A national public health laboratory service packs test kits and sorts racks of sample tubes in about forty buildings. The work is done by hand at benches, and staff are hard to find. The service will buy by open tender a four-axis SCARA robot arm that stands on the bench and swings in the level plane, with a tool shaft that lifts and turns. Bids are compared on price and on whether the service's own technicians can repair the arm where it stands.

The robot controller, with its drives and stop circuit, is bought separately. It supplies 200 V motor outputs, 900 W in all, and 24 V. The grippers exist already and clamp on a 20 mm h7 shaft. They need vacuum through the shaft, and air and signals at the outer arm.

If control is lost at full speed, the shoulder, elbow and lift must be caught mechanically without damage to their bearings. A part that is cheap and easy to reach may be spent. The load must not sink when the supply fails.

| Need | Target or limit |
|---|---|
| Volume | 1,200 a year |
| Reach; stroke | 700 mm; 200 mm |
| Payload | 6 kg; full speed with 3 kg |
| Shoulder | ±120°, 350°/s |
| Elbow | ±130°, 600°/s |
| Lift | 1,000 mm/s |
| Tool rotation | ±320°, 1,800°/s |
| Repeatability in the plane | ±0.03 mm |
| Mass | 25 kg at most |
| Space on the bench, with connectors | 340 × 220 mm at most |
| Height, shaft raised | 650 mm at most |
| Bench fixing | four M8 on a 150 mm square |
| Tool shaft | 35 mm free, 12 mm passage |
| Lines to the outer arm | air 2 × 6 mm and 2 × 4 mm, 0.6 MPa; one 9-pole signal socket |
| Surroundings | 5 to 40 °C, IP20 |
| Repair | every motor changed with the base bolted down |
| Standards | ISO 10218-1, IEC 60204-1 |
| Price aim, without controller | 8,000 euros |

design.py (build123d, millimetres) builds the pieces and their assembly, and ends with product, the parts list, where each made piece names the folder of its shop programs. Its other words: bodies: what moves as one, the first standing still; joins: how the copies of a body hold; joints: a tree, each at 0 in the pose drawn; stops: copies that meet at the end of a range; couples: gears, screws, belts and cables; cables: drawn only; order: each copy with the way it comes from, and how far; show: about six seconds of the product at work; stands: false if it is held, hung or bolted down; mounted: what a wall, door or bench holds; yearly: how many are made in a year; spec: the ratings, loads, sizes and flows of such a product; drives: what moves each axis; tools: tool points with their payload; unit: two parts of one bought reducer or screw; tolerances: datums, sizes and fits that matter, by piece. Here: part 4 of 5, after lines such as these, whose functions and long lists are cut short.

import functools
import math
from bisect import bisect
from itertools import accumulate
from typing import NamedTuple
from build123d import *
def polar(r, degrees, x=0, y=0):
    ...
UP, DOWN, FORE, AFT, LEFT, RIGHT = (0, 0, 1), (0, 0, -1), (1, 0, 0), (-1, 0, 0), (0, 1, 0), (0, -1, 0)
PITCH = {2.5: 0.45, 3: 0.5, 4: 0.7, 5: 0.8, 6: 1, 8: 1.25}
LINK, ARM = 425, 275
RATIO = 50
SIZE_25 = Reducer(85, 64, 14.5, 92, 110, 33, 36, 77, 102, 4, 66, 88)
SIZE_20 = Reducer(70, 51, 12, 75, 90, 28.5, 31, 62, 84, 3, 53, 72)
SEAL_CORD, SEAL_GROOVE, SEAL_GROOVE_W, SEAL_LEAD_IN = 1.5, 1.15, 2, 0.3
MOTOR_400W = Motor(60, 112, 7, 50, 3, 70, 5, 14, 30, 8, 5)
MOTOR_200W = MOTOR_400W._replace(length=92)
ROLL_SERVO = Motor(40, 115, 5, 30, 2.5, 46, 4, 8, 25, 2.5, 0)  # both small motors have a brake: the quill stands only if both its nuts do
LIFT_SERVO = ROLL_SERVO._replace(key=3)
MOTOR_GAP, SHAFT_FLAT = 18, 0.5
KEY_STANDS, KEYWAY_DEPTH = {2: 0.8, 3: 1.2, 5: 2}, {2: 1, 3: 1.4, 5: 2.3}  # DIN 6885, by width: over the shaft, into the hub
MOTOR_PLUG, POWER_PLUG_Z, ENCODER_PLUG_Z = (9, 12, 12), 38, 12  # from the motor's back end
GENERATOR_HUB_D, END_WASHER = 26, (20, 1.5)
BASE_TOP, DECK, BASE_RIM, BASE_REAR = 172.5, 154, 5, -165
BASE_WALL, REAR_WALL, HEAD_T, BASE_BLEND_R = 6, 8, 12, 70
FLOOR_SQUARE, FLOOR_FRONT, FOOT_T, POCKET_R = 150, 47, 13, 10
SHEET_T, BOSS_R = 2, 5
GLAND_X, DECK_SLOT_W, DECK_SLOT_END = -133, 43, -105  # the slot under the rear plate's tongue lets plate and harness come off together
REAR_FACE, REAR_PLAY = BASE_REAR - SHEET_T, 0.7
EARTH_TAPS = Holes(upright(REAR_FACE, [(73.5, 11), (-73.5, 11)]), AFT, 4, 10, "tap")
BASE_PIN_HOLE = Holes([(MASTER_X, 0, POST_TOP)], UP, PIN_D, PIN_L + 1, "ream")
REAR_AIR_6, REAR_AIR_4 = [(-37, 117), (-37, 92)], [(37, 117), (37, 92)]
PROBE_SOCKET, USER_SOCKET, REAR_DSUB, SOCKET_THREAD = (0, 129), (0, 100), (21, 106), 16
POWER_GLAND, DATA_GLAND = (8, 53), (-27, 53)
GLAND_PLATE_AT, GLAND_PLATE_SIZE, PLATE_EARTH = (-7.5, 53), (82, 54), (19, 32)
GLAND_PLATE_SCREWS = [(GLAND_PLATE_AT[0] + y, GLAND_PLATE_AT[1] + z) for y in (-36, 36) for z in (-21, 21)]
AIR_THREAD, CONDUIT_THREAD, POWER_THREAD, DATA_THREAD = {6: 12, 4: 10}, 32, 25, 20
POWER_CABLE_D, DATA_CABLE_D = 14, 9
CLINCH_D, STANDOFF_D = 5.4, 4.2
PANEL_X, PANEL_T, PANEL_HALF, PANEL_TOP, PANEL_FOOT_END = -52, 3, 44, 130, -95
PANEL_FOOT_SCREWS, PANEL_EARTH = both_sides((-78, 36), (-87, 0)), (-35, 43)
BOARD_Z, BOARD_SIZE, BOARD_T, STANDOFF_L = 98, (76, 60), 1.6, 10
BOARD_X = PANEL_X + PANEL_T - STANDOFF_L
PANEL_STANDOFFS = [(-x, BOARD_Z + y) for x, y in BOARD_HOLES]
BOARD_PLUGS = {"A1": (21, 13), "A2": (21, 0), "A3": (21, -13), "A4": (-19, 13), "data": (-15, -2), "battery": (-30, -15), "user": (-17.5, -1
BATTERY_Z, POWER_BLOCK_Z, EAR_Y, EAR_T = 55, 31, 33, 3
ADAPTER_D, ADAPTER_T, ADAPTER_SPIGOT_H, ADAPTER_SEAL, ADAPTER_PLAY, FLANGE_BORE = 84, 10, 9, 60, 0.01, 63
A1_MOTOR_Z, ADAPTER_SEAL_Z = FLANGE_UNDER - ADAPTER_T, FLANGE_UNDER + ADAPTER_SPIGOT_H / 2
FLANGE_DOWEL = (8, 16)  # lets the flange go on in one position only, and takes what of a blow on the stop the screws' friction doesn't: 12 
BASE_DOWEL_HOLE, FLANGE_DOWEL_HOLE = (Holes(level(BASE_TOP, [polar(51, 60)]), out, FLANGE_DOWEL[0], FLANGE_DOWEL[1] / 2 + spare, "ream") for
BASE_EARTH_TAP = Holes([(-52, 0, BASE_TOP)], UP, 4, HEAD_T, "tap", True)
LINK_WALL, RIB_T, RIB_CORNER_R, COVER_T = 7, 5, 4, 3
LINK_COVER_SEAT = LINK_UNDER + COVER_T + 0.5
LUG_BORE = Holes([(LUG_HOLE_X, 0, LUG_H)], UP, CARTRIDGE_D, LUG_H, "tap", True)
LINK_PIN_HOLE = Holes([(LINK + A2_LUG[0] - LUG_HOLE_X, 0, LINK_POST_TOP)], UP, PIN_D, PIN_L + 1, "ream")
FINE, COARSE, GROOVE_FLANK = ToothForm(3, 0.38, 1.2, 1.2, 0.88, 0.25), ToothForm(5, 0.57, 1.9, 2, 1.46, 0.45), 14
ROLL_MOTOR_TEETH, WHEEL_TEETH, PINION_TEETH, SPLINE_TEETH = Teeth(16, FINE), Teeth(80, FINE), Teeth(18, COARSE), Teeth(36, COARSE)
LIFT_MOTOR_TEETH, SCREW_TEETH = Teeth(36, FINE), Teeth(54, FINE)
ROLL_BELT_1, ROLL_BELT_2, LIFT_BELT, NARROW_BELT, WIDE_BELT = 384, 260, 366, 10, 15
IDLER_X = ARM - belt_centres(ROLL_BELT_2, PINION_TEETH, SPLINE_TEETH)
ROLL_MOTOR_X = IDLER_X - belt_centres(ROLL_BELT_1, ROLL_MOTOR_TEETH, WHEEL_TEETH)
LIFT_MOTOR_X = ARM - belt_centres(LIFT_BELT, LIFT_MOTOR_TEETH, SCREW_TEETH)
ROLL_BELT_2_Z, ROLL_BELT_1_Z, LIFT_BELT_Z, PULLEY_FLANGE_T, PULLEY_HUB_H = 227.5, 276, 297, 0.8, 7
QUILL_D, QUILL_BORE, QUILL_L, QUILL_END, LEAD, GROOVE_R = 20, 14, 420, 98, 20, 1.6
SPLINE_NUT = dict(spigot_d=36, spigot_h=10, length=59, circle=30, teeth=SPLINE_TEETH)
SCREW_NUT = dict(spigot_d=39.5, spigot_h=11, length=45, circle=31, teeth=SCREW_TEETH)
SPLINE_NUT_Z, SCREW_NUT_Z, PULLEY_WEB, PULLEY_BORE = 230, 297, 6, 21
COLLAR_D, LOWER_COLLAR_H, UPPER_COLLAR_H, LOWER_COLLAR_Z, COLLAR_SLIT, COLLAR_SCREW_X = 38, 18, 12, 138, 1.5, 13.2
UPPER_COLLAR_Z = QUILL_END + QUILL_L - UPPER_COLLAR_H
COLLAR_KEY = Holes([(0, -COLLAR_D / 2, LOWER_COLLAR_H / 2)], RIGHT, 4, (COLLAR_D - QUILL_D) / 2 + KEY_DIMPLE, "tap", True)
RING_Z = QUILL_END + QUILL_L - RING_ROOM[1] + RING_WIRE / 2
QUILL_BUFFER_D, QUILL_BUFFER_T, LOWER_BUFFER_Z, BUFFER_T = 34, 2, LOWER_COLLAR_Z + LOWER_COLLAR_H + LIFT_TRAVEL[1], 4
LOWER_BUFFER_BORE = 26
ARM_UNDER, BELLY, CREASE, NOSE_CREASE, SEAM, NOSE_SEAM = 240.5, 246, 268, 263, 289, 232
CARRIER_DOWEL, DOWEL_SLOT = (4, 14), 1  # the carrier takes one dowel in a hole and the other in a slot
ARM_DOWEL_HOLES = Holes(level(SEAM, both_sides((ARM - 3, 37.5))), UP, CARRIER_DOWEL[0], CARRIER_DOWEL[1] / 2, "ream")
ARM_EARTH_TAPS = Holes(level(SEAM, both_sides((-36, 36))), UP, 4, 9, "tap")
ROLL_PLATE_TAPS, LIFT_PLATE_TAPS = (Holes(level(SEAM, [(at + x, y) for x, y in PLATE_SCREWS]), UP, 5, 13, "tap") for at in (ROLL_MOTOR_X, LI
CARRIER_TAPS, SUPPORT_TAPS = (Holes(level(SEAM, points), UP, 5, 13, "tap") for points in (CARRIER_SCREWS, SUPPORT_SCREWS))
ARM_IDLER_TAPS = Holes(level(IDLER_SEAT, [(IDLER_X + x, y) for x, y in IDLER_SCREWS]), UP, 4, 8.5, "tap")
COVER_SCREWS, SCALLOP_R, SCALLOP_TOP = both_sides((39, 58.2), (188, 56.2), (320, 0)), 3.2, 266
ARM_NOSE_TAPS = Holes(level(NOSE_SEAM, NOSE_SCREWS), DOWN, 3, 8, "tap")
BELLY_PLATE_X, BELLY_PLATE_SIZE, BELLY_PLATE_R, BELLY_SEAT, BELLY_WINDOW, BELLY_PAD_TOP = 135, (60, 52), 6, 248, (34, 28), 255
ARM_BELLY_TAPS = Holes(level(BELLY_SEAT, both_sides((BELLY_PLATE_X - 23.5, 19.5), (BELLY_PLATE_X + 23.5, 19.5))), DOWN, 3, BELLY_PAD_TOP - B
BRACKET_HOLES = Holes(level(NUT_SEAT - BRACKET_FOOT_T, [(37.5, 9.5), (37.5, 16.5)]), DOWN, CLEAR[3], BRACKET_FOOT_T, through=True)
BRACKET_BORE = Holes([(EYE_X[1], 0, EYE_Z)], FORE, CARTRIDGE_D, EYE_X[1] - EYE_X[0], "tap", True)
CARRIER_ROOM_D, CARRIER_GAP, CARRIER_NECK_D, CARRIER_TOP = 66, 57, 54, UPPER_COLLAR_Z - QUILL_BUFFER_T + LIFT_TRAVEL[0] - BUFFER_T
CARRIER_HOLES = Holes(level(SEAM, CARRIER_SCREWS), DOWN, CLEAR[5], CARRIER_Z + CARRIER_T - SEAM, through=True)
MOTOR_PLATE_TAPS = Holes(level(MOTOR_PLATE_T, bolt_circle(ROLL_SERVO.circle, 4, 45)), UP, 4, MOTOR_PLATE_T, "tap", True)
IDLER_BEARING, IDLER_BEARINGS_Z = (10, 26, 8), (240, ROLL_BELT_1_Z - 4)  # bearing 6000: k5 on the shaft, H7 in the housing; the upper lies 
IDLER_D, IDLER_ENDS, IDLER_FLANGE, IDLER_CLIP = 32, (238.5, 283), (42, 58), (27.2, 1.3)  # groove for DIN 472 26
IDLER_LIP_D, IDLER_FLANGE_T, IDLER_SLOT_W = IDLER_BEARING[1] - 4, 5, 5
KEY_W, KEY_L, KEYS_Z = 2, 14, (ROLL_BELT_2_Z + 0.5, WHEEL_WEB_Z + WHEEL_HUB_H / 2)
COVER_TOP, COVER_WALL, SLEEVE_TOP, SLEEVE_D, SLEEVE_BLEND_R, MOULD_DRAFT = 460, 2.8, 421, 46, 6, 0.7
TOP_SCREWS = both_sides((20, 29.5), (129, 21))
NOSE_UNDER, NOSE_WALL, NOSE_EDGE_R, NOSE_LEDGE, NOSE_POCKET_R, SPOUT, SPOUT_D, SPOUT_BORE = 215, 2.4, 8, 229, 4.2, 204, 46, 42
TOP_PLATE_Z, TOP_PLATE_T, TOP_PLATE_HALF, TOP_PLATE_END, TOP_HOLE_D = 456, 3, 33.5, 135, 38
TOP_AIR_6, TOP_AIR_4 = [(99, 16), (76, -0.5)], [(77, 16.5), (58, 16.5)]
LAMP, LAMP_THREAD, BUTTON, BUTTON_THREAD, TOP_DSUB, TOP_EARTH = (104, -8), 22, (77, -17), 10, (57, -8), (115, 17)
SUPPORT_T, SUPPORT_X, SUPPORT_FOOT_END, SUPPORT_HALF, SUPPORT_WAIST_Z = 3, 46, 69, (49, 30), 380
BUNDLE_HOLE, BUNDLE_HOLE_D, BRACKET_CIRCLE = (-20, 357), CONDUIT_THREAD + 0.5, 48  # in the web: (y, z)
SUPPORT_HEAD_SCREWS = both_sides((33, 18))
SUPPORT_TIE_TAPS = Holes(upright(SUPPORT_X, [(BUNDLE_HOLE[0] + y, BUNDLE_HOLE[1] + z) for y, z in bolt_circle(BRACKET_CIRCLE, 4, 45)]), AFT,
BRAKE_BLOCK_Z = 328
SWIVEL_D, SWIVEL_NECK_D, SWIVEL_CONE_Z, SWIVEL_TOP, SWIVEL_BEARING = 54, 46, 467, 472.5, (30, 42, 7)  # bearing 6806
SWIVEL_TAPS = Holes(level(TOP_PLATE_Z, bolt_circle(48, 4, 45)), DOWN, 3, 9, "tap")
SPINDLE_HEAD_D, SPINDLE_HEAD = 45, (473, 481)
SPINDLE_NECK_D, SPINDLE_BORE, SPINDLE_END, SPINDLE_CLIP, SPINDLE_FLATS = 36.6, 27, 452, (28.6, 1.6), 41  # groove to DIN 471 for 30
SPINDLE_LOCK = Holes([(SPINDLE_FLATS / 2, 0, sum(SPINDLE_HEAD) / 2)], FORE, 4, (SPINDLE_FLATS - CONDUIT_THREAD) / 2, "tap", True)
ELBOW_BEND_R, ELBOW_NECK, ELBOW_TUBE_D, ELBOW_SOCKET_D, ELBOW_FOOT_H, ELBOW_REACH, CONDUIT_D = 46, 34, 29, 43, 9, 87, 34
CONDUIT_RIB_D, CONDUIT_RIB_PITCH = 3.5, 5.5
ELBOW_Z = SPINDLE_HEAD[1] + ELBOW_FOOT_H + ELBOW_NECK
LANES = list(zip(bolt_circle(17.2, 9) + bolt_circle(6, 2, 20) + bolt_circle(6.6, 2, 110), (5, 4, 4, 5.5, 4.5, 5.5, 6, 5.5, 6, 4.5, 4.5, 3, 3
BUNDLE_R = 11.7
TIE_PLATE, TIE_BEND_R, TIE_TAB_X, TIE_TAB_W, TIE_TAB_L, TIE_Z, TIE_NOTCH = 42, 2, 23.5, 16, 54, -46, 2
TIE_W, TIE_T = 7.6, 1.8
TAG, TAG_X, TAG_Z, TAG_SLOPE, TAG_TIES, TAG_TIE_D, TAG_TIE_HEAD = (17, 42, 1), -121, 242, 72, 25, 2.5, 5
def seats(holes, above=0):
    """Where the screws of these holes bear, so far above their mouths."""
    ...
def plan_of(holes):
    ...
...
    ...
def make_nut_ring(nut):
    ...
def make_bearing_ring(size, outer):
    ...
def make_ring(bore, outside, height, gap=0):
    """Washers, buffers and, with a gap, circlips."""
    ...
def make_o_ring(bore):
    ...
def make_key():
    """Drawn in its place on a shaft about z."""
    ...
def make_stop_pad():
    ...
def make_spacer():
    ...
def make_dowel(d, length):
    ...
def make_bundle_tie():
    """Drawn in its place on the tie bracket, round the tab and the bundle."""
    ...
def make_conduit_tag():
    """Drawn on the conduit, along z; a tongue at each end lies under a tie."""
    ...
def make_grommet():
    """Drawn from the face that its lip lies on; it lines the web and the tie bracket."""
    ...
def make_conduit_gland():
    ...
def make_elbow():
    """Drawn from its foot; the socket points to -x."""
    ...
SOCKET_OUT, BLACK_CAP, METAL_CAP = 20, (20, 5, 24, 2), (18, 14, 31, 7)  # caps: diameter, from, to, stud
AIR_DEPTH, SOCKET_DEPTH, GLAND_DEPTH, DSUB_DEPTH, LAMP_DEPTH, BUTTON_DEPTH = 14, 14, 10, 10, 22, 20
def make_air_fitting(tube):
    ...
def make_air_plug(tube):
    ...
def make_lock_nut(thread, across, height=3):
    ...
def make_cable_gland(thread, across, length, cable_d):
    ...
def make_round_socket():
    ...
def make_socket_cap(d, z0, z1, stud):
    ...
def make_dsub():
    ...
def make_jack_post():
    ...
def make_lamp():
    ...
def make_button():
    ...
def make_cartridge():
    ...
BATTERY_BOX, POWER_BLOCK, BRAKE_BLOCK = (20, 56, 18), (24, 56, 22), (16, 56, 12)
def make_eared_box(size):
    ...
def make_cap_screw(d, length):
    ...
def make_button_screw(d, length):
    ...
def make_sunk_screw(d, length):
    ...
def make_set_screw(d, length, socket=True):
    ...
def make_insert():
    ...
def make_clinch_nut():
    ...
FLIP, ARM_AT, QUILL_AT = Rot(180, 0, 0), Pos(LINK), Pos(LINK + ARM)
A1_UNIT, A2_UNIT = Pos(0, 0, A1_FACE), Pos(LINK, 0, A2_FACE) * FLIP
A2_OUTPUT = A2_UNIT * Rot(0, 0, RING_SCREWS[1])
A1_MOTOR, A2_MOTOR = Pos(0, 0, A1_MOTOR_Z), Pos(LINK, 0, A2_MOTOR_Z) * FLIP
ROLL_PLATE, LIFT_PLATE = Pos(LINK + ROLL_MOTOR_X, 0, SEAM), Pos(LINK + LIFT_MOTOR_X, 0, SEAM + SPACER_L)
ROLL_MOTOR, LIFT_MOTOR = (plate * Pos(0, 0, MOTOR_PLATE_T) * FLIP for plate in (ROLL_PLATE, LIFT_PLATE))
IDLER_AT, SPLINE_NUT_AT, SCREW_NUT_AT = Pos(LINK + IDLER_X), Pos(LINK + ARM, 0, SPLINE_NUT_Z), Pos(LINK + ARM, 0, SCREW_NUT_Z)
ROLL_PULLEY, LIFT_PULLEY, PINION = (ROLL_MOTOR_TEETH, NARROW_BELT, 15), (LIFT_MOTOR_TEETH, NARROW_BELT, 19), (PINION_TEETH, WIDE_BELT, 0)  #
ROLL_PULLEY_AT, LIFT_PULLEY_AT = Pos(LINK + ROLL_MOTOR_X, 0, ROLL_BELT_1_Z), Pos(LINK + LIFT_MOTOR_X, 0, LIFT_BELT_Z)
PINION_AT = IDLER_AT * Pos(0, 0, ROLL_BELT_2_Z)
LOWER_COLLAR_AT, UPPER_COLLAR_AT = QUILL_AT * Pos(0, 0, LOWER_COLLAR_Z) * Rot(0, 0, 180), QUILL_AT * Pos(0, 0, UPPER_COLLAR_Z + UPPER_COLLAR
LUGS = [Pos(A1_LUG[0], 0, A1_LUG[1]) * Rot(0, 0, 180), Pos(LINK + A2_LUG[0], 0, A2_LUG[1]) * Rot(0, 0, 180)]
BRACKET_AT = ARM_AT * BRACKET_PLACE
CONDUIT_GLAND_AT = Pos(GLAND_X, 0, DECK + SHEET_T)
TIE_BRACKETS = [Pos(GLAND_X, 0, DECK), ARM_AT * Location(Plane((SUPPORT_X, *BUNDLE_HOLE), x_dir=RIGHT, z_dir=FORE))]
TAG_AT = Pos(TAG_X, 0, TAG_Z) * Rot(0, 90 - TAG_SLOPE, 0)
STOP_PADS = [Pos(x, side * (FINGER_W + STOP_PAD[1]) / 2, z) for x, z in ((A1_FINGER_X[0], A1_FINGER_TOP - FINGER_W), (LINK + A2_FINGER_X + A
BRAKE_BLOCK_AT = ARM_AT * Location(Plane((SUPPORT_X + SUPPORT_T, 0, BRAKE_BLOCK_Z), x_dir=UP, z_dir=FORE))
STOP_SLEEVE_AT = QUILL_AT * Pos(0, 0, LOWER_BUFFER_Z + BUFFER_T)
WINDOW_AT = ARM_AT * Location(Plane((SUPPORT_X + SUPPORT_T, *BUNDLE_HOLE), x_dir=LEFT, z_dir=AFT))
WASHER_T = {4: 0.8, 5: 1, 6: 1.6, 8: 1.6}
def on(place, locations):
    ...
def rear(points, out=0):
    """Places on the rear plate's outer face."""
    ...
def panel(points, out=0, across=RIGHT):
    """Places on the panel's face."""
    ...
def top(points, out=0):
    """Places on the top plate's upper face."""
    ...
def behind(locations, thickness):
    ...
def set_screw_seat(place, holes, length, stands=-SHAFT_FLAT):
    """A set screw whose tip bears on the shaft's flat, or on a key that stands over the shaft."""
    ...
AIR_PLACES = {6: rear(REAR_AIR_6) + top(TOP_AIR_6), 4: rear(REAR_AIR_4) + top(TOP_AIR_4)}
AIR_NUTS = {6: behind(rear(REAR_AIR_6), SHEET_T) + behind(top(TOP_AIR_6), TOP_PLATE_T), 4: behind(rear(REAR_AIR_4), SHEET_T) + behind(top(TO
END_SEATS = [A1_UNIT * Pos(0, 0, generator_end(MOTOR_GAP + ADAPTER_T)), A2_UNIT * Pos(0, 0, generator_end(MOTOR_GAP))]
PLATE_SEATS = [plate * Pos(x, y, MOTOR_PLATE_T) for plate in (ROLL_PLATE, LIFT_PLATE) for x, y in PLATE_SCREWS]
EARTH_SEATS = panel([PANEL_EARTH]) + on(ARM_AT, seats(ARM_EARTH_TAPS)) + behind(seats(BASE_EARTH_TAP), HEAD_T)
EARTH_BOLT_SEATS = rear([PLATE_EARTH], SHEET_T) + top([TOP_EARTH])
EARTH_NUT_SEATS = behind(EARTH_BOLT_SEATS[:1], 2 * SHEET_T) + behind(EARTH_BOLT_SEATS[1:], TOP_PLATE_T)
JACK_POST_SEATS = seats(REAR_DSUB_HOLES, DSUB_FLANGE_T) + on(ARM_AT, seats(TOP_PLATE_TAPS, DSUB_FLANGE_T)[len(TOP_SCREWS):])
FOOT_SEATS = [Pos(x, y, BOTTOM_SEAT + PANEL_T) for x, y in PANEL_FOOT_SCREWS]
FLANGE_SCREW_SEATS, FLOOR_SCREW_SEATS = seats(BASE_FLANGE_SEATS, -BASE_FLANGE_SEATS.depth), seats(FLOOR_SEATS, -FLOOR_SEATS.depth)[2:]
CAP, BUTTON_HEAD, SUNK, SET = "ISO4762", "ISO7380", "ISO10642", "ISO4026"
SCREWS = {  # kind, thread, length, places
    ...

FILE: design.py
    "Idler screw": (CAP, 4, 12, on(ARM_AT, seats(ARM_IDLER_TAPS, IDLER_FLANGE_T + WASHER_T[4]))),
    "A4 motor screw": (CAP, 4, 10, on(ROLL_PLATE, seats(MOTOR_PLATE_TAPS, ROLL_SERVO.flange_t))),
    "A3 motor screw": (CAP, 4, 10, on(LIFT_PLATE, seats(MOTOR_PLATE_TAPS, ROLL_SERVO.flange_t))),
    "Motor plate screw": (CAP, 5, 16, [seat * Pos(0, 0, WASHER_T[5]) for seat in PLATE_SEATS]),
    "Carrier screw": (CAP, 5, 45, on(ARM_AT, seats(CARRIER_TAPS, CARRIER_HOLES.depth))),
    "Support screw, thread lock": (CAP, 5, 12, on(ARM_AT, seats(SUPPORT_TAPS, SUPPORT_T))),
    "Top plate screw, thread lock": (CAP, 4, 10, top(SUPPORT_HEAD_SCREWS)),
    "Swivel screw": (CAP, 3, 14, on(ARM_AT, seats(SWIVEL_TAPS, TOP_PLATE_T + SUPPORT_T))),
    "Tie bracket screw, thread lock": (CAP, 3, 6, on(ARM_AT, seats(SUPPORT_TIE_TAPS, SHEET_T))),
    "Elbow set screw, thread lock": (SET, 4, 4, on(ARM_AT, seats(SPINDLE_LOCK, 4 - SPINDLE_LOCK.depth))),
    "Cover top screw, nylon patch": (CAP, 3, 8, top(TOP_SCREWS, COVER_TOP - TOP_PLATE_Z)),
    "Cover screw": (CAP, 3, 30, [Pos(LINK + x, y, SCALLOP_TOP) * FLIP for x, y in COVER_SCREWS]),
    "Nose screw, nylon patch": (CAP, 3, 10, on(ARM_AT, seats(ARM_NOSE_TAPS, NOSE_SEAM - NOSE_LEDGE))),
    "Belly screw, thread lock": (SUNK, 3, 8, on(ARM_AT, seats(ARM_BELLY_TAPS, COVER_T))),
    "Bracket screw": (CAP, 3, 12, on(BRACKET_AT, seats(BRACKET_HOLES))),
    "Collar screw, thread lock": (CAP, 4, 12, on(LOWER_COLLAR_AT, seats(collar_holes(LOWER_COLLAR_H)[1])) + on(UPPER_COLLAR_AT, seats(collar_holes(UPPER_COLLAR_H)[1]))),
    "Collar key screw, thread lock": (BUTTON_HEAD, 4, 10, on(LOWER_COLLAR_AT, seats(COLLAR_KEY, 10 - COLLAR_KEY.depth))),
    "Pulley set screw, thread lock": (SET, 4, 4, set_screw_seat(ROLL_PULLEY_AT, pulley_tap(*ROLL_PULLEY), 4)
                         + set_screw_seat(LIFT_PULLEY_AT, pulley_tap(*LIFT_PULLEY), 4, KEY_STANDS[LIFT_SERVO.key])),
}
EARTH_STUD_L, EARTH_STUD_OUT, NUT_M4_H, NUT_M3_H = 22, 14, 3.2, 2.4


def screws(name):
    kind, d, length, places = SCREWS[name]
    screw = {CAP: make_cap_screw, BUTTON_HEAD: make_button_screw, SUNK: make_sunk_screw, SET: make_set_screw}[kind](d, length)
    return [place * screw for place in places]


def copies(piece, places):
    return [place * piece for place in places]


if __name__ == "__main__":
    idler_bearings = [IDLER_AT * Pos(0, 0, z) for z in IDLER_BEARINGS_Z]
    assembly = Compound(children=[
        Pos() * make_base(),  # Base-1
        Pos(0, 0, BASE_RIM) * make_bottom_plate(),  # Bottom plate-1
        Pos() * make_rear_plate(),  # Rear plate-1
        Location(Plane.YZ.offset(REAR_FACE - SHEET_T)) * make_gland_plate(),  # Gland plate-1
        Pos() * make_board_panel(),  # Board panel-1
        *copies(make_ring(8.4, 16, WASHER_T[8]), FLOOR_SCREW_SEATS),  # Floor washer
        *copies(make_cap_screw(8, FOOT_T + WASHER_T[8]), [seat * Pos(0, 0, WASHER_T[8]) for seat in FLOOR_SCREW_SEATS]),  # Floor screw
        *copies(make_clinch_nut(), behind(rear(GLAND_PLATE_SCREWS), SHEET_T) + behind(FOOT_SEATS, SHEET_T + PANEL_T) + behind(EARTH_SEATS[:1], PANEL_T) + behind(top(SUPPORT_HEAD_SCREWS), TOP_PLATE_T + SUPPORT_T)),  # Clinch nut
        *copies(make_cable_gland(POWER_THREAD, 32, 31, POWER_CABLE_D), rear([POWER_GLAND], SHEET_T)),  # Motor cable gland
        *copies(make_lock_nut(POWER_THREAD, 30, 4), behind(rear([POWER_GLAND]), 0)),  # Motor gland nut
        *copies(make_cable_gland(DATA_THREAD, 24, 29, DATA_CABLE_D), rear([DATA_GLAND], SHEET_T)),  # Data cable gland
        *copies(make_lock_nut(DATA_THREAD, 24, 4), behind(rear([DATA_GLAND]), 0)),  # Data gland nut
        *copies(make_round_socket(), rear([PROBE_SOCKET, USER_SOCKET])),  # Round socket
        *copies(make_lock_nut(SOCKET_THREAD, 19), behind(rear([PROBE_SOCKET, USER_SOCKET]), SHEET_T)),  # Socket nut
        *copies(make_socket_cap(*BLACK_CAP), rear([PROBE_SOCKET])),  # Black cap
        *copies(make_socket_cap(*METAL_CAP), rear([USER_SOCKET])),  # Metal cap
        *copies(make_dsub(), rear([REAR_DSUB]) + top([TOP_DSUB])),  # User socket
        *copies(make_jack_post(), JACK_POST_SEATS),  # Jack post, thread lock
        *copies(make_lock_nut(3, 5.5, NUT_M3_H), behind(rear([p[1:] for p in REAR_DSUB_HOLES.at]), SHEET_T)),  # Jack post nut
        *copies(make_air_fitting(6), AIR_PLACES[6]),  # Large air fitting
        *copies(make_air_fitting(4), AIR_PLACES[4]),  # Small air fitting
        *copies(make_lock_nut(AIR_THREAD[6], 14), AIR_NUTS[6]),  # Large air nut
        *copies(make_lock_nut(AIR_THREAD[4], 12), AIR_NUTS[4]),  # Small air nut
        *copies(make_air_plug(6), AIR_PLACES[6]),  # Large air plug
        *copies(make_air_plug(4), AIR_PLACES[4]),  # Small air plug
        *copies(make_set_screw(4, EARTH_STUD_L, False), seats(EARTH_TAPS, EARTH_STUD_OUT)),  # Earth stud
        *copies(make_ring(4.3, 8, WASHER_T[4]), seats(EARTH_TAPS) + EARTH_SEATS + EARTH_BOLT_SEATS + EARTH_NUT_SEATS),  # Earth lock washer
        *copies(make_lock_nut(4, 7, NUT_M4_H), seats(EARTH_TAPS, WASHER_T[4]) + seats(EARTH_TAPS, WASHER_T[4] + NUT_M4_H) + [seat * Pos(0, 0, WASHER_T[4]) for seat in EARTH_NUT_SEATS]),  # Earth nut
        CONDUIT_GLAND_AT * make_conduit_gland(),  # Conduit gland-1
        *copies(make_lock_nut(CONDUIT_THREAD, 38, 6), behind([CONDUIT_GLAND_AT], 2 * SHEET_T)),  # Conduit gland nut
        *copies(make_tie_bracket(), TIE_BRACKETS),  # Tie bracket
        *copies(make_bundle_tie(), TIE_BRACKETS),  # Bundle tie
        TAG_AT * make_conduit_tag(),  # Conduit tag-1
        *copies(make_ring(3, STANDOFF_D, STANDOFF_L), panel(PANEL_STANDOFFS, -PANEL_T)),  # Standoff
        panel([(0, BOARD_Z)], PANEL_X - BOARD_X)[0] * make_encoder_board(),  # Encoder board-1
        panel([(0, BATTERY_Z)], across=UP)[0] * make_eared_box(BATTERY_BOX),  # Encoder battery-1
        panel([(0, POWER_BLOCK_Z)], across=UP)[0] * make_eared_box(POWER_BLOCK),  # Motor plug block-1
        *copies(make_notch_pin(), seats(BASE_PIN_HOLE) + seats(LINK_PIN_HOLE)),  # Notch pin

        Pos() * make_motor_flange(),  # Motor flange-1
        seats(BASE_DOWEL_HOLE, -BASE_DOWEL_HOLE.depth)[0] * make_dowel(*FLANGE_DOWEL),  # Flange dowel-1
        *copies(make_ring(6.4, 12, WASHER_T[6]), FLANGE_SCREW_SEATS),  # Flange washer
        Pos() * make_motor_adapter(),  # Motor adapter-1
        Pos(0, 0, ADAPTER_SEAL_Z) * make_o_ring(ADAPTER_SEAL),  # Adapter O-ring-1
        A1_MOTOR * make_motor(MOTOR_400W),  # A1 motor-1
        A1_MOTOR * make_rotor(MOTOR_400W),  # A1 rotor-1
        A1_UNIT * make_circular_spline(SIZE_25),  # A1 circular spline-1
        A1_UNIT * make_output_ring(SIZE_25),  # A1 output bearing ring-1
        A1_UNIT * make_flexspline(SIZE_25),  # A1 flexspline-1
        A1_UNIT * make_wave_generator(SIZE_25, MOTOR_GAP + ADAPTER_T),  # A1 wave generator-1
        A1_UNIT * Pos(0, 0, SEAL_GROOVE / 2) * make_o_ring(SIZE_25.spline_seal),  # A1 spline O-ring-1
        A1_UNIT * Pos(0, 0, SIZE_25.height - SEAL_GROOVE / 2) * make_o_ring(SIZE_25.hat_seal),  # A1 output O-ring-1
        *copies(make_o_ring(MOTOR_400W.pilot_d), [motor * Pos(0, 0, SEAL_GROOVE / 2) for motor in (A1_MOTOR, A2_MOTOR)]),  # Motor O-ring
        *copies(make_ring(5.3, *END_WASHER), END_SEATS),  # Shaft washer
        Pos() * make_shoulder_stop_finger(),  # Shoulder stop finger-1
        ARM_AT * make_elbow_stop_finger(),  # Elbow stop finger-1
        *copies(make_stop_pad(), STOP_PADS),  # Stop pad

        Pos() * make_inner_link(),  # Inner link-1
        Pos(0, 0, LINK_COVER_SEAT - COVER_T) * make_link_cover(),  # Link cover-1
        *copies(make_mastering_lug(), LUGS),  # Mastering lug
        *copies(make_cartridge(), [lug * seats(LUG_BORE)[0] for lug in LUGS] + on(BRACKET_AT, seats(BRACKET_BORE))),  # Mastering cartridge

        A2_MOTOR * make_motor(MOTOR_200W),  # A2 motor-1
        A2_MOTOR * make_rotor(MOTOR_200W),  # A2 rotor-1
        A2_UNIT * make_circular_spline(SIZE_20),  # A2 circular spline-1
        A2_OUTPUT * make_output_ring(SIZE_20),  # A2 output bearing ring-1
        A2_OUTPUT * make_flexspline(SIZE_20),  # A2 flexspline-1
        A2_UNIT * make_wave_generator(SIZE_20, MOTOR_GAP),  # A2 wave generator-1
        A2_UNIT * Pos(0, 0, SEAL_GROOVE / 2) * make_o_ring(SIZE_20.spline_seal),  # A2 spline O-ring-1
        A2_UNIT * Pos(0, 0, SIZE_20.height - SEAL_GROOVE / 2) * make_o_ring(SIZE_20.hat_seal),  # A2 output O-ring-1

        ARM_AT * make_chassis(),  # Chassis-1
        ARM_AT * make_arm_cover(),  # Arm cover-1
        *copies(make_insert(), [ARM_AT * insert_place(*point) for point in COVER_SCREWS]),  # Cover insert
        ARM_AT * make_nose_cover(),  # Nose cover-1
        Pos(LINK, 0, BELLY_SEAT - COVER_T) * make_belly_plate(),  # Belly plate-1
        BRACKET_AT * make_mastering_bracket(),  # Mastering bracket-1

        *copies(make_motor_plate(), [ROLL_PLATE, LIFT_PLATE]),  # Motor plate
        *copies(make_ring(5.3, 10, WASHER_T[5]), PLATE_SEATS),  # Washer M5
        *copies(make_spacer(), on(ARM_AT, seats(LIFT_PLATE_TAPS))),  # Spacer
        ROLL_MOTOR * make_motor(ROLL_SERVO),  # A4 motor-1
        ROLL_MOTOR * make_rotor(ROLL_SERVO),  # A4 rotor-1
        ROLL_PULLEY_AT * make_flanged_pulley(*ROLL_PULLEY),  # A4 motor pulley-1
        Pos(LINK, 0, ROLL_BELT_1_Z) * make_belt(ROLL_MOTOR_X, ROLL_MOTOR_TEETH, IDLER_X, WHEEL_TEETH, NARROW_BELT),  # A4 first belt-1
        IDLER_AT * make_idler_housing(),  # Idler housing-1
        *copies(make_ring(4.3, 9, WASHER_T[4]), on(ARM_AT, seats(ARM_IDLER_TAPS, IDLER_FLANGE_T))),  # Washer M4
        IDLER_AT * make_idler_shaft(),  # Idler shaft-1
        IDLER_AT * make_idler_spacer(),  # Idler spacer-1
        *copies(make_bearing_ring(IDLER_BEARING, False), idler_bearings),  # Idler bearing inner ring
        *copies(make_bearing_ring(IDLER_BEARING, True), idler_bearings),  # Idler bearing outer ring
        IDLER_AT * Pos(0, 0, IDLER_CLIP_Z + 0.05) * make_ring(22.5, IDLER_CLIP[0], 1.2, 5),  # Idler circlip-1
        *copies(make_key(), [IDLER_AT * Pos(0, 0, z) for z in KEYS_Z]),  # Key
        IDLER_AT * make_idler_pulley(),  # Idler pulley-1
        PINION_AT * make_flanged_pulley(*PINION, KEY_W, 180),  # Idler pinion-1
        Pos(LINK, 0, ROLL_BELT_2_Z) * make_belt(IDLER_X, PINION_TEETH, ARM, SPLINE_TEETH, WIDE_BELT),  # A4 second belt-1
        SPLINE_NUT_AT * make_spline_pulley(),  # Spline pulley-1
        SPLINE_NUT_AT * make_nut(SPLINE_NUT, True),  # Spline nut-1
        SPLINE_NUT_AT * make_nut_ring(SPLINE_NUT),  # Spline nut bearing ring-1

        LIFT_MOTOR * make_motor(LIFT_SERVO),  # A3 motor-1
        LIFT_MOTOR * make_rotor(LIFT_SERVO),  # A3 rotor-1
        LIFT_PULLEY_AT * make_flanged_pulley(*LIFT_PULLEY, LIFT_SERVO.key),  # A3 motor pulley-1
        Pos(LINK, 0, LIFT_BELT_Z) * make_belt(LIFT_MOTOR_X, LIFT_MOTOR_TEETH, ARM, SCREW_TEETH, NARROW_BELT),  # A3 belt-1
        ARM_AT * make_nut_carrier(),  # Nut carrier-1
        *copies(make_dowel(*CARRIER_DOWEL), on(ARM_AT, seats(ARM_DOWEL_HOLES, -ARM_DOWEL_HOLES.depth))),  # Carrier dowel
        SCREW_NUT_AT * make_screw_pulley(),  # Screw pulley-1
        SCREW_NUT_AT * make_nut(SCREW_NUT, False),  # Screw nut-1
        SCREW_NUT_AT * make_nut_ring(SCREW_NUT),  # Screw nut bearing ring-1
        QUILL_AT * Pos(0, 0, QUILL_END) * make_quill(),  # Quill-1
        STOP_SLEEVE_AT * make_stop_sleeve(),  # Stop sleeve-1
        QUILL_AT * Pos(0, 0, LOWER_BUFFER_Z) * make_ring(LOWER_BUFFER_BORE, COLLAR_D, BUFFER_T),  # Lower buffer-1
        QUILL_AT * Pos(0, 0, CARRIER_TOP) * make_ring(PULLEY_BORE, COLLAR_D, BUFFER_T),  # Neck buffer-1
        QUILL_AT * Pos(0, 0, RING_Z) * make_wire_ring(),  # Quill wire ring-1
        LOWER_COLLAR_AT * make_lower_collar(),  # Lower collar-1
        UPPER_COLLAR_AT * make_upper_collar(),  # Upper collar-1
        QUILL_AT * Pos(0, 0, UPPER_COLLAR_Z - QUILL_BUFFER_T) * make_ring(QUILL_D - 0.6, QUILL_BUFFER_D, QUILL_BUFFER_T),  # Upper buffer-1

        ARM_AT * make_top_plate_support(),  # Top plate support-1
        WINDOW_AT * make_grommet(),  # Window grommet-1

        BRAKE_BLOCK_AT * make_eared_box(BRAKE_BLOCK),  # Brake terminal block-1
        ARM_AT * make_top_plate(),  # Top plate-1
        *copies(make_lamp(), top([LAMP])),  # Lamp
        *copies(make_lock_nut(LAMP_THREAD, 27, 4), behind(top([LAMP]), TOP_PLATE_T)),  # Lamp nut
        *copies(make_button(), top([BUTTON])),  # Brake button
        *copies(make_lock_nut(BUTTON_THREAD, 12), behind(top([BUTTON]), TOP_PLATE_T)),  # Button nut
        ARM_AT * make_swivel_housing(),  # Swivel housing-1
        Pos(LINK, 0, TOP_PLATE_Z) * make_bearing_ring(SWIVEL_BEARING, False),  # Swivel bearing inner ring-1
        Pos(LINK, 0, TOP_PLATE_Z) * make_bearing_ring(SWIVEL_BEARING, True),  # Swivel bearing outer ring-1
        ARM_AT * make_swivel_spindle(),  # Swivel spindle-1
        ARM_AT * make_swivel_liner(),  # Swivel liner-1
        Pos(LINK, 0, TOP_PLATE_Z - 1.55) * make_ring(SPINDLE_CLIP[0], 35.1, 1.5, 3),  # Swivel retaining ring-1
        Pos(LINK, 0, SPINDLE_HEAD[1]) * make_elbow(),  # Conduit elbow-1

        *screws("Bottom plate screw, thread lock"),  # Bottom plate screw, thread lock
        *screws("Rear plate screw, thread lock"),  # Rear plate screw, thread lock
        *screws("Deck screw, thread lock"),  # Deck screw, thread lock
        *screws("Gland plate screw, thread lock"),  # Gland plate screw, thread lock
        *screws("Panel screw, thread lock"),  # Panel screw, thread lock
        *screws("Earth screw"),  # Earth screw
        *screws("Earth bolt"),  # Earth bolt
        *screws("Board screw"),  # Board screw
        *screws("Block screw"),  # Block screw
        *screws("Flange screw, thread lock"),  # Flange screw, thread lock
        *screws("A1 spline screw"),  # A1 spline screw
        *screws("A1 motor screw"),  # A1 motor screw
        *screws("Adapter screw"),  # Adapter screw
        *screws("A1 ring screw"),  # A1 ring screw
        *screws("A1 stop screw, thread lock"),  # A1 stop screw, thread lock
        *screws("A2 stop screw, thread lock"),  # A2 stop screw, thread lock
        *screws("Shaft screw, thread lock"),  # Shaft screw, thread lock
        *screws("Link cover screw, thread lock"),  # Link cover screw, thread lock
        *screws("Grease plug, thread lock"),  # Grease plug, thread lock
        *screws("Lug screw"),  # Lug screw
        *screws("Lug clamp screw"),  # Lug clamp screw
        *screws("A2 ring screw"),  # A2 ring screw
        *screws("A2 spline screw"),  # A2 spline screw
        *screws("A2 motor screw"),  # A2 motor screw
        *screws("Spline nut screw"),  # Spline nut screw
        *screws("Screw nut screw"),  # Screw nut screw
        *screws("Spline pulley screw, thread lock"),  # Spline pulley screw, thread lock
        *screws("Screw pulley screw, thread lock"),  # Screw pulley screw, thread lock
        *screws("Idler screw"),  # Idler screw
        *screws("A4 motor screw"),  # A4 motor screw
        *screws("A3 motor screw"),  # A3 motor screw
        *screws("Motor plate screw"),  # Motor plate screw
        *screws("Carrier screw"),  # Carrier screw
        *screws("Support screw, thread lock"),  # Support screw, thread lock
        *screws("Top plate screw, thread lock"),  # Top plate screw, thread lock
        *screws("Swivel screw"),  # Swivel screw
        *screws("Tie bracket screw, thread lock"),  # Tie bracket screw, thread lock
        *screws("Elbow set screw, thread lock"),  # Elbow set screw, thread lock
        *screws("Cover top screw, nylon patch"),  # Cover top screw, nylon patch
        *screws("Cover screw"),  # Cover screw
        *screws("Nose screw, nylon patch"),  # Nose screw, nylon patch
        *screws("Belly screw, thread lock"),  # Belly screw, thread lock
        *screws("Bracket screw"),  # Bracket screw
        *screws("Collar screw, thread lock"),  # Collar screw, thread lock
        *screws("Collar key screw, thread lock"),  # Collar key screw, thread lock
        *screws("Pulley set screw, thread lock"),  # Pulley set screw, thread lock
    ])


# Harness

# Supply rails, all from the controller, which holds their fuses:
#   200 V three-phase PWM, one drive to each motor: A1 2.8 A (8.4 A peak), A2, A3 and A4 1.6 A (4.8 A) each.
#     Motor cable gland > motor plug block > 4 x 0.75 mm2 to each motor's power plug; the fourth core earths its frame.
#   24 V 0.6 A: motor plug block > four cores (24 V, brake output, lamp output, 0 V) > brake terminal block in the outer arm.
#     The A3 and A4 brakes (0.25 A each) lie side by side on the button's common pole, with the block's varistor across them.
#     At rest the button joins them to the brake output; pressed, it leaves that output and joins them to 24 V.
#     The lamp (0.02 A) has its own output, and is lit while the drives are on.
#     The controller's two-channel stop circuit brakes all axes, then cuts the drives and both outputs; without supply it shorts the motors' windings.
#   24 V 0.2 A: data cable gland > encoder board, whose 1 A converter gives 5 V > the four absolute encoders (0.1 A each, RS-485).
#     A second converter feeds the two round sockets, each through its own 0.2 A resettable fuse and plug, and each has its own RS-485 pair.
#   3.6 V 0.2 mA: encoder battery > encoder board > the encoders' turn counters while the controller is off.
#   Earth: the motor plug block's earth bar > one lead each, on a screw of its own with a serrated washer, to the base, the panel, the rear and gland plates and the chassis;
#     a second screw in the chassis > the top plate. The studs on the base take the cell's bonding strap. The inner link holds nothing electric.
#   The user line joins the two D-sub sockets; four air tubes (0.6 MPa) join the fittings of the rear plate to those of the top plate.
# The bundle is held by a tie at each end, and turns with elbow, spindle and liner. Under the liner it hangs in a slack coil, clear of all walls.
# Each line has 0.44 m free from the elbow's bend to the arm's tie, so A2 twists it 330 degrees a metre at most, in cable made for 360; less, as the coil opens and closes.
# The lines are stranded in the coil, so that the twist asks no change of length of them.
# Its plugs pass these 25 mm bores one after the other; the D-sub's contacts are clipped into their shell afterwards.

# The conduit hangs free between its fittings: its middle points ride on the link
ARCH = [("base", GLAND_X, DECK + 22, 88), *(("base", *polar(side * TAG_TIES, TAG_SLOPE, TAG_X, TAG_Z), TAG_SLOPE - 6 * side) for side in (-1, 1)),
        ("link", 0, 410, 40), ("link", 189, 498, 15), ("swivel", LINK - ELBOW_REACH + 12, ELBOW_Z, 3)]  # body, x, z, slope
ELBOW_WAY = [("swivel", *polar(ELBOW_BEND_R, angle, LINK - ELBOW_BEND_R, ELBOW_Z - ELBOW_BEND_R), angle - 90) for angle in (90, 45, 0)]
TIE_OFFSET = TIE_TAB_X - BUNDLE_R
BUNDLE_WAY = [("base", GLAND_X + TIE_OFFSET, DECK + TIE_Z - TIE_W, 90), ("base", GLAND_X + TIE_OFFSET, DECK + TIE_Z + TIE_W / 2, 90), ("base", GLAND_X, DECK - 6, 90), *ARCH, *ELBOW_WAY]
COIL = [(0, 0, LINER_END), (-1, 2, 433), (-8, 18, 411), (-27, 20, 390), (-39, -2, 380), (-19, -35, 384), (22, -32, 383), (33, 11, 393), (12, 41, 367), (-32, 27, 352), (-39, -16, 355),
        (-TIE_W / 2, BUNDLE_HOLE[0] - TIE_OFFSET, BUNDLE_HOLE[1])]
COIL_LAY, COIL_STEPS = 510, 30  # degrees that the lines wind round each other
PLUG_TOP, BLOCK_FACE, EARTH_LUG, CORES_D = BOARD_X - BOARD_T - 6, PANEL_X - POWER_BLOCK[2], 5, 10

# The points that each lead passes between its ends. In the base they are service loops, long enough for the rear plate to come 100 mm off.
IN_BASE = {
    "A2 power": [(-102, -32, 32), (-138, -30, 22), (-152, -15, 40)], "A2 encoder": [(-94, -28, 71), (-95, -12, 35), (-98, 17, 45)],
    "A4 power": [(-121, -34, 12), (-139, -49, 22), (-145, -49, 45)], "A4 encoder": [(-116, 26, 105), (-149, 33, 88), (-145, 22, 65), (-120, 8, 70)],
    "A3 power": [(-119, 0, 13), (-132, 22, 21), (-117, 37, 54)], "A3 encoder": [(-135, -17, 50), (-151, 11, 33), (-160, 26, 55)],
    "24 V": [(-102, 10, 26), (-143, 48, 34), (-128, 10, 77)], "arm earth": [(-134, -37, 17), (-149, -14, 21), (-125, 4, 58)],
    "user": [(-104, 52, 90), (-143, 36, 46)], "air 1": [(-129, -45, 107), (-116, -57, 48), (-100, -18, 45)],
    "air 2": [(-114, -51, 64), (-120, -30, 32), (-138, -2, 45)], "air 3": [(-121, 49, 91), (-120, 22, 76)], "air 4": [(-117, 45, 60), (-108, 16, 59)],
    "A1 power": [(-62, 48, 40), (-49, 50, 59), (-36, 13, 84)], "A1 encoder": [(-88, -35, 96), (-63, -56, 67), (-43, -41, 48)],
    "motor cores": [(-93, 23, 74), (-80, -5, 112), (-118, -31, 127), (-157, -24, 94), (-133, 12, 39)],
    "data cores": [(-98, -42, 72), (-102, -42, 126), (-146, -1, 135), (-130, 36, 117)],
    "probe socket": [(-125, 24, 139), (-120, 33, 104), (-112, 28, 90), (-96, 13, 62)], "user socket": [(-133, 9, 94), (-120, 41, 122), (-93, 52, 80)],
    "battery plus": [(-77, 26, 73)], "battery minus": [(-77, 19, 61)], "panel earth": [(-94, -25, 34), (-88, -35, 50)],
    "base earth": [(-91, 10, 49), (-75, 30, 98), (-68, 11, 133)], "plate earth": [(-106, 24, 31), (-94, 14, 65), (-100, -13, 40)],
}
IN_ARM = {
    "A2 power": [(26, -35, 333), (20, -36, 308), (-20, -36, 301)], "A2 encoder": [(41, -43, 314), (-19, -46, 317)],
    "A4 power": [(78, -28, 363), (139, -27, 397), (92, -41, 433), (65, -45, 402)], "A4 encoder": [(98, -26, 350), (101, -41, 392)],
    "A3 power": [(67, -15, 361), (113, -34, 387), (128, -28, 393)], "A3 encoder": [(62, -15, 364), (77, -15, 384), (97, -22, 410)],
    "24 V": [(73, -14, 358), (73, 5, 356)], "arm earth": [(6, 26, 349), (-29, -22, 340), (-27, -29, 317)],
    "user": [(68, -20, 366), (86, -33, 375), (92, -39, 402), (59, -12, 433)], "air 1": [(117, -32, 361), (127, 11, 381)],
    "air 2": [(73, -33, 376), (82, -30, 398)], "air 3": [(68, -9, 387), (70, -2, 407)], "air 4": [(71, 17, 374), (66, 21, 404)],
    "button": [(65, -46, 360), (82, -42, 373), (74, -17, 388)], "lamp": [(72, 16, 388), (80, 11, 411)], "A3 brake": [(75, -26, 355), (111, -22, 365)],
    "top plate earth": [(2, 50, 325), (82, 45, 384)],
}


def along(way, lane=(0, 0)):
    out, y = lane
    return [[body, [x - out * s, y, z + out * c], [c, 0, s]] for body, x, z, angle in way for c, s in [polar(1, angle)]]


def spot(body, x, y, z, way):
    return [body, [x + (LINK if body == "arm" else 0), y, z], list(way)]


def inner_points(body, points):
    """All but the first and the last; each points half way between its chords."""
    return [[body, list(p), list((p - a).normalized() + (b - p).normalized())] for a, p, b in zip(points, points[1:], points[2:])]


def via(name, start, end):
    """The points of a lead between these two."""
    body = start[0]
    return inner_points(body, [Vector(*p) for p in (start[1], *(spot(body, *p, UP)[1] for p in (IN_ARM if body == "arm" else IN_BASE).get(name, [])), end[1])])


@functools.cache
def coil_sections():
    middle, across, sections = ARM_AT * Edge.make_spline(COIL, [Vector(DOWN), Vector(FORE)], scale=False), Vector(FORE), []
    for k in range(COIL_STEPS + 1):
        t = k / COIL_STEPS
        ahead = middle % t
        across = (across - ahead * across.dot(ahead)).normalized()
        sections.append(Plane(middle @ t, x_dir=across.rotate(Axis((0, 0, 0), ahead), COIL_LAY * t), z_dir=-ahead))
    return sections


def coil(lane, through_web):
    """A line from the liner's mouth to the arm's tie, and on through the web's hole if it ends ahead of it."""
    points = [plane.from_local_coords(lane) for plane in coil_sections()]
    onward = [(0, 0), (TIE_W, 0), (SUPPORT_X + TIE_W / 2, TIE_OFFSET)][:2 + through_web]
    return [["arm", list(points[0]), list(DOWN)], *inner_points("arm", points), *(["arm", list(points[-1] + Vector(step)), list(FORE)] for step in onward)]


def plug_end(body, place, motor, power, way):
    """Where a lead meets a motor's plug, coming along this way."""
    middle = (place * Pos(motor_plug(motor, POWER_PLUG_Z, 1) if power else motor_plug(motor, ENCODER_PLUG_Z, -1))).position
    return [body, list(middle - Vector(way) * (MOTOR_PLUG[0] if way[0] else MOTOR_PLUG[2]) / 2), list(way)]


def board_plug(name, way, pin=0):
    x, y = BOARD_PLUGS[name]
    return spot("base", PLUG_TOP, -(x + pin), BOARD_Z + y, way)


def block_plug(y, z, way=AFT):
    return spot("base", BLOCK_FACE, y, POWER_BLOCK_Z + z, way)


def brake_plug(y, way=UP):
    return spot("arm", SUPPORT_X + SUPPORT_T + BRAKE_BLOCK[2] / 2 + 1, y, BRAKE_BLOCK_Z + BRAKE_BLOCK[0] / 2, way)


def behind_rear(point, depth, way=FORE):
    return spot("base", REAR_FACE + depth, *point, way)


def under_top(point, depth):
    return spot("arm", *point, TOP_PLATE_Z - depth, UP)


def chassis_earth(k, way):
    return spot("arm", *plan_of(ARM_EARTH_TAPS)[k], SEAM + EARTH_LUG, way)


def line(name, finish, start, lane, end):
    place, d = LANES[lane]
    bundle = along(BUNDLE_WAY, place) + coil(place, end[1][0] > LINK + SUPPORT_X)
    return {"d": d, "finish": finish, "through": [start, *via(name, start, bundle[0]), *bundle, *via(name, bundle[-1], end), end]}


def lead(name, d, finish, start, end):
    return {"d": d, "finish": finish, "through": [start, *via(name, start, end), end]}


def black(d, through):
    return {"d": d, "finish": "black plastic", "through": through}


def conduit_rib(body, way):
    ends = [(Vector(*at), Vector(*ahead)) for _, at, ahead in along(way)]
    middle = Wire([Edge.make_bezier(a, a + u * (b - a).length / 3, b - v * (b - a).length / 3, b) for (a, u), (b, v) in zip(ends, ends[1:])])
    count, side = 6 * round(middle.length / CONDUIT_RIB_PITCH), Vector(LEFT) * (CONDUIT_D - CONDUIT_RIB_D) / 2
    return black(CONDUIT_RIB_D, inner_points(body, [middle @ (k / count) + side.rotate(Axis((0, 0, 0), middle % (k / count)), 60 * k) for k in range(count + 1)]))


def tag_tie(z):
    """A cable tie round the conduit and the tag's tongue, and its head; both are drawn round"""
    r = (CONDUIT_D + TAG_TIE_D) / 2 + TAG[2]
    band = [TAG_AT * Rot(0, 0, angle) * Pos(0, -r, z) for angle in range(0, 361, 45)]
    head = [TAG_AT * Pos(r + out, 0, z) for out in (0, TAG_TIE_HEAD)]
    return [black(d, [["base", list(place.position), list(place.x_axis.direction)] for place in places]) for d, places in ((TAG_TIE_D, band), (TAG_TIE_HEAD, head))]


POWER, SIGNAL, AIR, EARTH, LOW, USER = "orange plastic", "green plastic", "blue plastic", "yellow plastic", "red plastic", "grey plastic"
JACKET_END = GLAND_DEPTH - SHEET_T + 1
CABLES = [
    black(CONDUIT_D - CONDUIT_RIB_D, along(ARCH)), conduit_rib("base", ARCH[:4]), conduit_rib("link", ARCH[3:]),  # corrugated PA conduit NW29
    *tag_tie(-TAG_TIES), *tag_tie(TAG_TIES),
    line("A2 power", POWER, block_plug(-23, 6), 5, plug_end("arm", A2_MOTOR, MOTOR_200W, True, LEFT)),
    line("A2 encoder", SIGNAL, board_plug("A2", AFT), 4, plug_end("arm", A2_MOTOR, MOTOR_200W, False, LEFT)),
    line("A4 power", POWER, block_plug(-15, 6), 7, plug_end("arm", ROLL_MOTOR, ROLL_SERVO, True, LEFT)),
    line("A4 encoder", SIGNAL, board_plug("A4", AFT), 10, plug_end("arm", ROLL_MOTOR, ROLL_SERVO, False, LEFT)),
    line("A3 power", POWER, block_plug(-7, 6), 3, plug_end("arm", LIFT_MOTOR, LIFT_SERVO, True, LEFT)),
    line("A3 encoder", SIGNAL, board_plug("A3", AFT), 9, plug_end("arm", LIFT_MOTOR, LIFT_SERVO, False, FORE)),
    line("24 V", LOW, block_plug(0, 6), 12, brake_plug(12, DOWN)),
    line("arm earth", EARTH, block_plug(-16, -6), 11, chassis_earth(1, DOWN)),
    line("user", USER, behind_rear(REAR_DSUB, DSUB_DEPTH), 0, under_top(TOP_DSUB, DSUB_DEPTH)),
    line("air 1", AIR, behind_rear(REAR_AIR_6[0], AIR_DEPTH), 6, under_top(TOP_AIR_6[0], AIR_DEPTH)),
    line("air 2", AIR, behind_rear(REAR_AIR_6[1], AIR_DEPTH), 8, under_top(TOP_AIR_6[1], AIR_DEPTH)),
    line("air 3", AIR, behind_rear(REAR_AIR_4[0], AIR_DEPTH), 1, under_top(TOP_AIR_4[0], AIR_DEPTH)),
    line("air 4", AIR, behind_rear(REAR_AIR_4[1], AIR_DEPTH), 2, under_top(TOP_AIR_4[1], AIR_DEPTH)),
    lead("button", 3, LOW, brake_plug(-18), under_top(BUTTON, BUTTON_DEPTH)),
    lead("lamp", 2.5, LOW, brake_plug(24), under_top(LAMP, LAMP_DEPTH)),
    lead("A4 brake", 2.5, LOW, brake_plug(-12), plug_end("arm", ROLL_MOTOR, ROLL_SERVO, True, UP)),
    lead("A3 brake", 2.5, LOW, brake_plug(-24), plug_end("arm", LIFT_MOTOR, LIFT_SERVO, True, UP)),
    lead("top plate earth", 3, EARTH, chassis_earth(0, UP), under_top(TOP_EARTH, 11)),
    lead("A1 power", 6, POWER, spot("base", BLOCK_FACE + 6, POWER_BLOCK[1] / 2, POWER_BLOCK_Z, LEFT), plug_end("base", A1_MOTOR, MOTOR_400W, True, UP)),
    lead("A1 encoder", 4.5, SIGNAL, board_plug("A1", AFT), plug_end("base", A1_MOTOR, MOTOR_400W, False, UP)),
    lead("motor cable", POWER_CABLE_D, "black rubber", behind_rear(POWER_GLAND, -25), behind_rear(POWER_GLAND, JACKET_END)),
    lead("motor cores", CORES_D, "black rubber", behind_rear(POWER_GLAND, JACKET_END), block_plug(16, 0, FORE)),
    lead("data cable", DATA_CABLE_D, SIGNAL, behind_rear(DATA_GLAND, -25), behind_rear(DATA_GLAND, JACKET_END)),
    lead("data cores", 7, SIGNAL, behind_rear(DATA_GLAND, JACKET_END), board_plug("data", FORE)),
    lead("probe socket", 3, USER, behind_rear(PROBE_SOCKET, SOCKET_DEPTH), board_plug("probe", FORE)),
    lead("user socket", 3, USER, behind_rear(USER_SOCKET, SOCKET_DEPTH), board_plug("user", FORE)),
    lead("battery plus", 1.4, LOW, spot("base", PANEL_X - BATTERY_BOX[2], 24, BATTERY_Z, AFT), board_plug("battery", FORE, -3)),
    lead("battery minus", 1.4, "black plastic", spot("base", PANEL_X - BATTERY_BOX[2], 18, BATTERY_Z, AFT), board_plug("battery", FORE, 3)),
    lead("panel earth", 3, EARTH, block_plug(-23, -6), spot("base", PANEL_X - EARTH_LUG, *PANEL_EARTH, FORE)),
    lead("base earth", 3, EARTH, block_plug(-9, -6), spot("base", *plan_of(BASE_EARTH_TAP)[0], BASE_TOP - HEAD_T - EARTH_LUG, UP)),
    lead("plate earth", 3, EARTH, block_plug(-2, -6), behind_rear(PLATE_EARTH, 9, AFT)),
]


# The product

def made(material, finish, **more):
    return {"material": material, "finish": finish, **more}


def bought(name, material, finish, grams=None, threads=(), **more):
    return {"bought": name, "material": material, "finish": finish, **({"grams": grams} if grams else {}), **({"threads": list(threads)} if threads else {}), **more}


def tapped(holes):
    return [{"male": False, "d": holes.d, "pitch": PITCH[holes.d], "from": list(p), "to": list(Vector(p) - Vector(holes.out) * holes.depth)} for p in holes.at]


def thread(male, d, pitch, z0, z1):
    return [{"male": male, "d": d, "pitch": pitch, "from": [0, 0, z0], "to": [0, 0, z1]}]


def lock_nut(d, pitch, height=3, material="brass", finish="chrome"):
    return bought(f"lock nut M{d} x {pitch}", material, finish, threads=thread(False, d, pitch, 0, height))


def servo(axis, name, motor, grams):
    tap = tapped(shaft_tap(motor)) if motor.shaft_d > 10 else ()
    return {f"{axis} motor": bought(name, "aluminium", "black paint", 0.8 * grams), f"{axis} rotor": bought(name, "steel", "steel", 0.2 * grams, tap)}


def strain_wave(axis, number, size, grams):
    name = f"strain wave reducer unit size {number}, {RATIO}:1, hat type with sealed crossed roller bearing and Oldham coupling"
    return {f"{axis} circular spline": bought(name, "steel", "steel", 0.47 * grams, tapped(spline_taps(size))), f"{axis} output bearing ring": bought(name, "steel", "blackened steel", 0.28 * grams),
            f"{axis} flexspline": bought(name, "steel", "steel", 0.11 * grams), f"{axis} wave generator": bought(name, "steel", "steel", 0.14 * grams),
            f"{axis} spline O-ring": {"bought": f"ORING {size.spline_seal}x{SEAL_CORD}"}, f"{axis} output O-ring": {"bought": f"ORING {size.hat_seal}x{SEAL_CORD}"}}


def stock_pulley(pulley, grams):
    return bought(f"flanged timing pulley GT3, {pulley[0].form.pitch} mm pitch, {pulley[0].count} teeth, bore 8", "aluminium", "aluminium", grams, tapped(pulley_tap(*pulley)))


def stock_belt(form, length, width):
    return bought(f"toothed belt GT3, {form.pitch} mm pitch, {length} long, {width} wide, glass cord", "rubber", "black rubber")


def every(*names):
    """All copies of these screws."""
    return [f"{name}-{k + 1}" for name in names for k in range(len(SCREWS[name][3]))]


def some(name, *numbers):
    return [f"{name}-{k}" for k in numbers]


def one(*names):
    return [f"{name}-1" for name in names]


def put(pieces, way=UP, travel=60):
    return {"put": pieces, "from": list(way), "travel": travel}


def group(name, *steps):
    return {"group": name, "steps": list(steps)}


def wound(name):
    """An endless belt is laid over its pulleys slack, then tensioned by the slots of its motor plate or idler housing"""
    return {"put": one(name), "in_place": "wound"}


WHITE, CAST, BAR, SHEET, STAINLESS = "#f1f1ee", "aluminium A356", "aluminium 6061-T6", "steel DC01", "stainless steel 304"
MADE = {
    "Base": made(CAST, f"{WHITE} paint", threads=tapped(EARTH_TAPS)), "Inner link": made(CAST, f"{WHITE} paint"), "Chassis": made(CAST, f"{WHITE} paint"),
    "Arm cover": made("PC-ABS", f"{WHITE} plastic"), "Nose cover": made("PC-ABS", f"{WHITE} plastic"),
    "Bottom plate": made(SHEET, "zinc steel"), "Board panel": made(SHEET, "zinc steel"), "Rear plate": made(STAINLESS, "stainless steel"), "Gland plate": made(STAINLESS, "stainless steel"),
    "Top plate": made(STAINLESS, "stainless steel"), "Top plate support": made(SHEET, "zinc steel"), "Motor plate": made("mild steel S235", "zinc steel"),
    "Link cover": made("aluminium 5052-H32", f"{WHITE} paint"), "Belly plate": made("aluminium 5052-H32", f"{WHITE} paint"),
    "Motor flange": made(BAR, "aluminium"), "Motor adapter": made(BAR, "aluminium"), "Nut carrier": made(BAR, "aluminium"), "Tie bracket": made(SHEET, "zinc steel"),
    "Idler housing": made(BAR, "aluminium"), "Idler shaft": made("steel C45", "steel"), "Idler pulley": made(BAR, "anodised aluminium"),
    "Spline pulley": made(BAR, "anodised aluminium"), "Screw pulley": made(BAR, "anodised aluminium"),
    "Swivel housing": made(BAR, "#a8967c anodised aluminium"), "Swivel spindle": made("stainless steel 303", "stainless steel"),
    "Stop sleeve": made(BAR, "black anodised aluminium"), "Lower collar": made("steel C45", "chrome"), "Upper collar": made("steel C45", "chrome"),
    "Mastering lug": made(BAR, f"{WHITE} paint"), "Mastering bracket": made("alloy steel 42CrMo4", "chrome"), "Notch pin": made("stainless steel 303", "stainless steel"),
    "Encoder board": made("FR4", "green"), "Idler spacer": made(BAR, "aluminium"),
    "Shoulder stop finger": made("mild steel S235", "zinc steel"), "Elbow stop finger": made("mild steel S235", "zinc steel"), "Swivel liner": made("acetal (POM)", "black plastic"),
}
SERVO = "AC servo motor {} W 200 V, {} N m rated, {} N m peak, 3000 rpm rated, 6000 rpm max, {} mm flange, with 23-bit absolute encoder"
SCREW_SET, SPLINE_SET = "ball screw spline 20 x 20 C5, hollow shaft 420 long with machined ends, and rotary ball screw nut", "rotary ball spline nut 20 with angular contact support bearing"
BOUGHT = {
    **servo("A1", SERVO.format(400, 1.27, 3.8, 60) + " and shaft seal", MOTOR_400W, 1400), **servo("A2", SERVO.format(200, 0.64, 1.9, 60) + " and shaft seal", MOTOR_200W, 1000),
    **servo("A3", SERVO.format(150, 0.48, 1.4, 40) + " and 24 V spring brake 0.48 N m", LIFT_SERVO, 800),
    **servo("A4", SERVO.format(150, 0.48, 1.4, 40) + " and 24 V spring brake 0.48 N m, shaft with a flat", ROLL_SERVO, 800),
    **strain_wave("A1", 25, SIZE_25, 1310), **strain_wave("A2", 20, SIZE_20, 810), "Motor O-ring": {"bought": f"ORING {MOTOR_400W.pilot_d}x{SEAL_CORD}"},
    "Adapter O-ring": {"bought": f"ORING {ADAPTER_SEAL}x{SEAL_CORD}"},
    "Quill": bought(SCREW_SET, "steel", "chrome", 490), "Screw nut": bought(SCREW_SET, "steel", "steel", 280, tapped(nut_taps(SCREW_NUT))), "Screw nut bearing ring": bought(SCREW_SET, "steel", "steel", 130),
    "Spline nut": bought(SPLINE_SET, "steel", "steel", 300, tapped(nut_taps(SPLINE_NUT))), "Spline nut bearing ring": bought(SPLINE_SET, "steel", "steel", 130),
    "A4 motor pulley": stock_pulley(ROLL_PULLEY, 7), "A3 motor pulley": stock_pulley(LIFT_PULLEY, 33),
    "Idler pinion": bought(f"flanged steel timing pulley GT3, {COARSE.pitch} mm pitch, {PINION_TEETH.count} teeth, bore 8 H7 with keyway", "steel", "blackened steel", 68),
    "A4 first belt": stock_belt(FINE, ROLL_BELT_1, NARROW_BELT), "A4 second belt": stock_belt(COARSE, ROLL_BELT_2, WIDE_BELT), "A3 belt": stock_belt(FINE, LIFT_BELT, NARROW_BELT),
    "Idler bearing inner ring": {"bought": "BEARING 6000"}, "Idler bearing outer ring": {"bought": "BEARING 6000"},
    "Swivel bearing inner ring": bought("ball bearing 6806-2RS 30 x 42 x 7", "steel", "steel", 9), "Swivel bearing outer ring": bought("ball bearing 6806-2RS 30 x 42 x 7", "steel", "steel", 17),
    "Idler circlip": bought("circlip DIN 472 26 x 1.2", "spring steel", "blackened steel", flexible=True),
    "Swivel retaining ring": bought("two-turn spiral retaining ring without lugs, for the DIN 471 groove of a 30 mm shaft", "spring steel", "blackened steel", flexible=True),
    "Shaft washer": bought("wide washer 5.3 x 20 x 1.5", "steel", "zinc steel"), "Key": bought(f"parallel key DIN 6885 A {KEY_W} x {KEY_W} x {KEY_L}", "steel", "steel"),
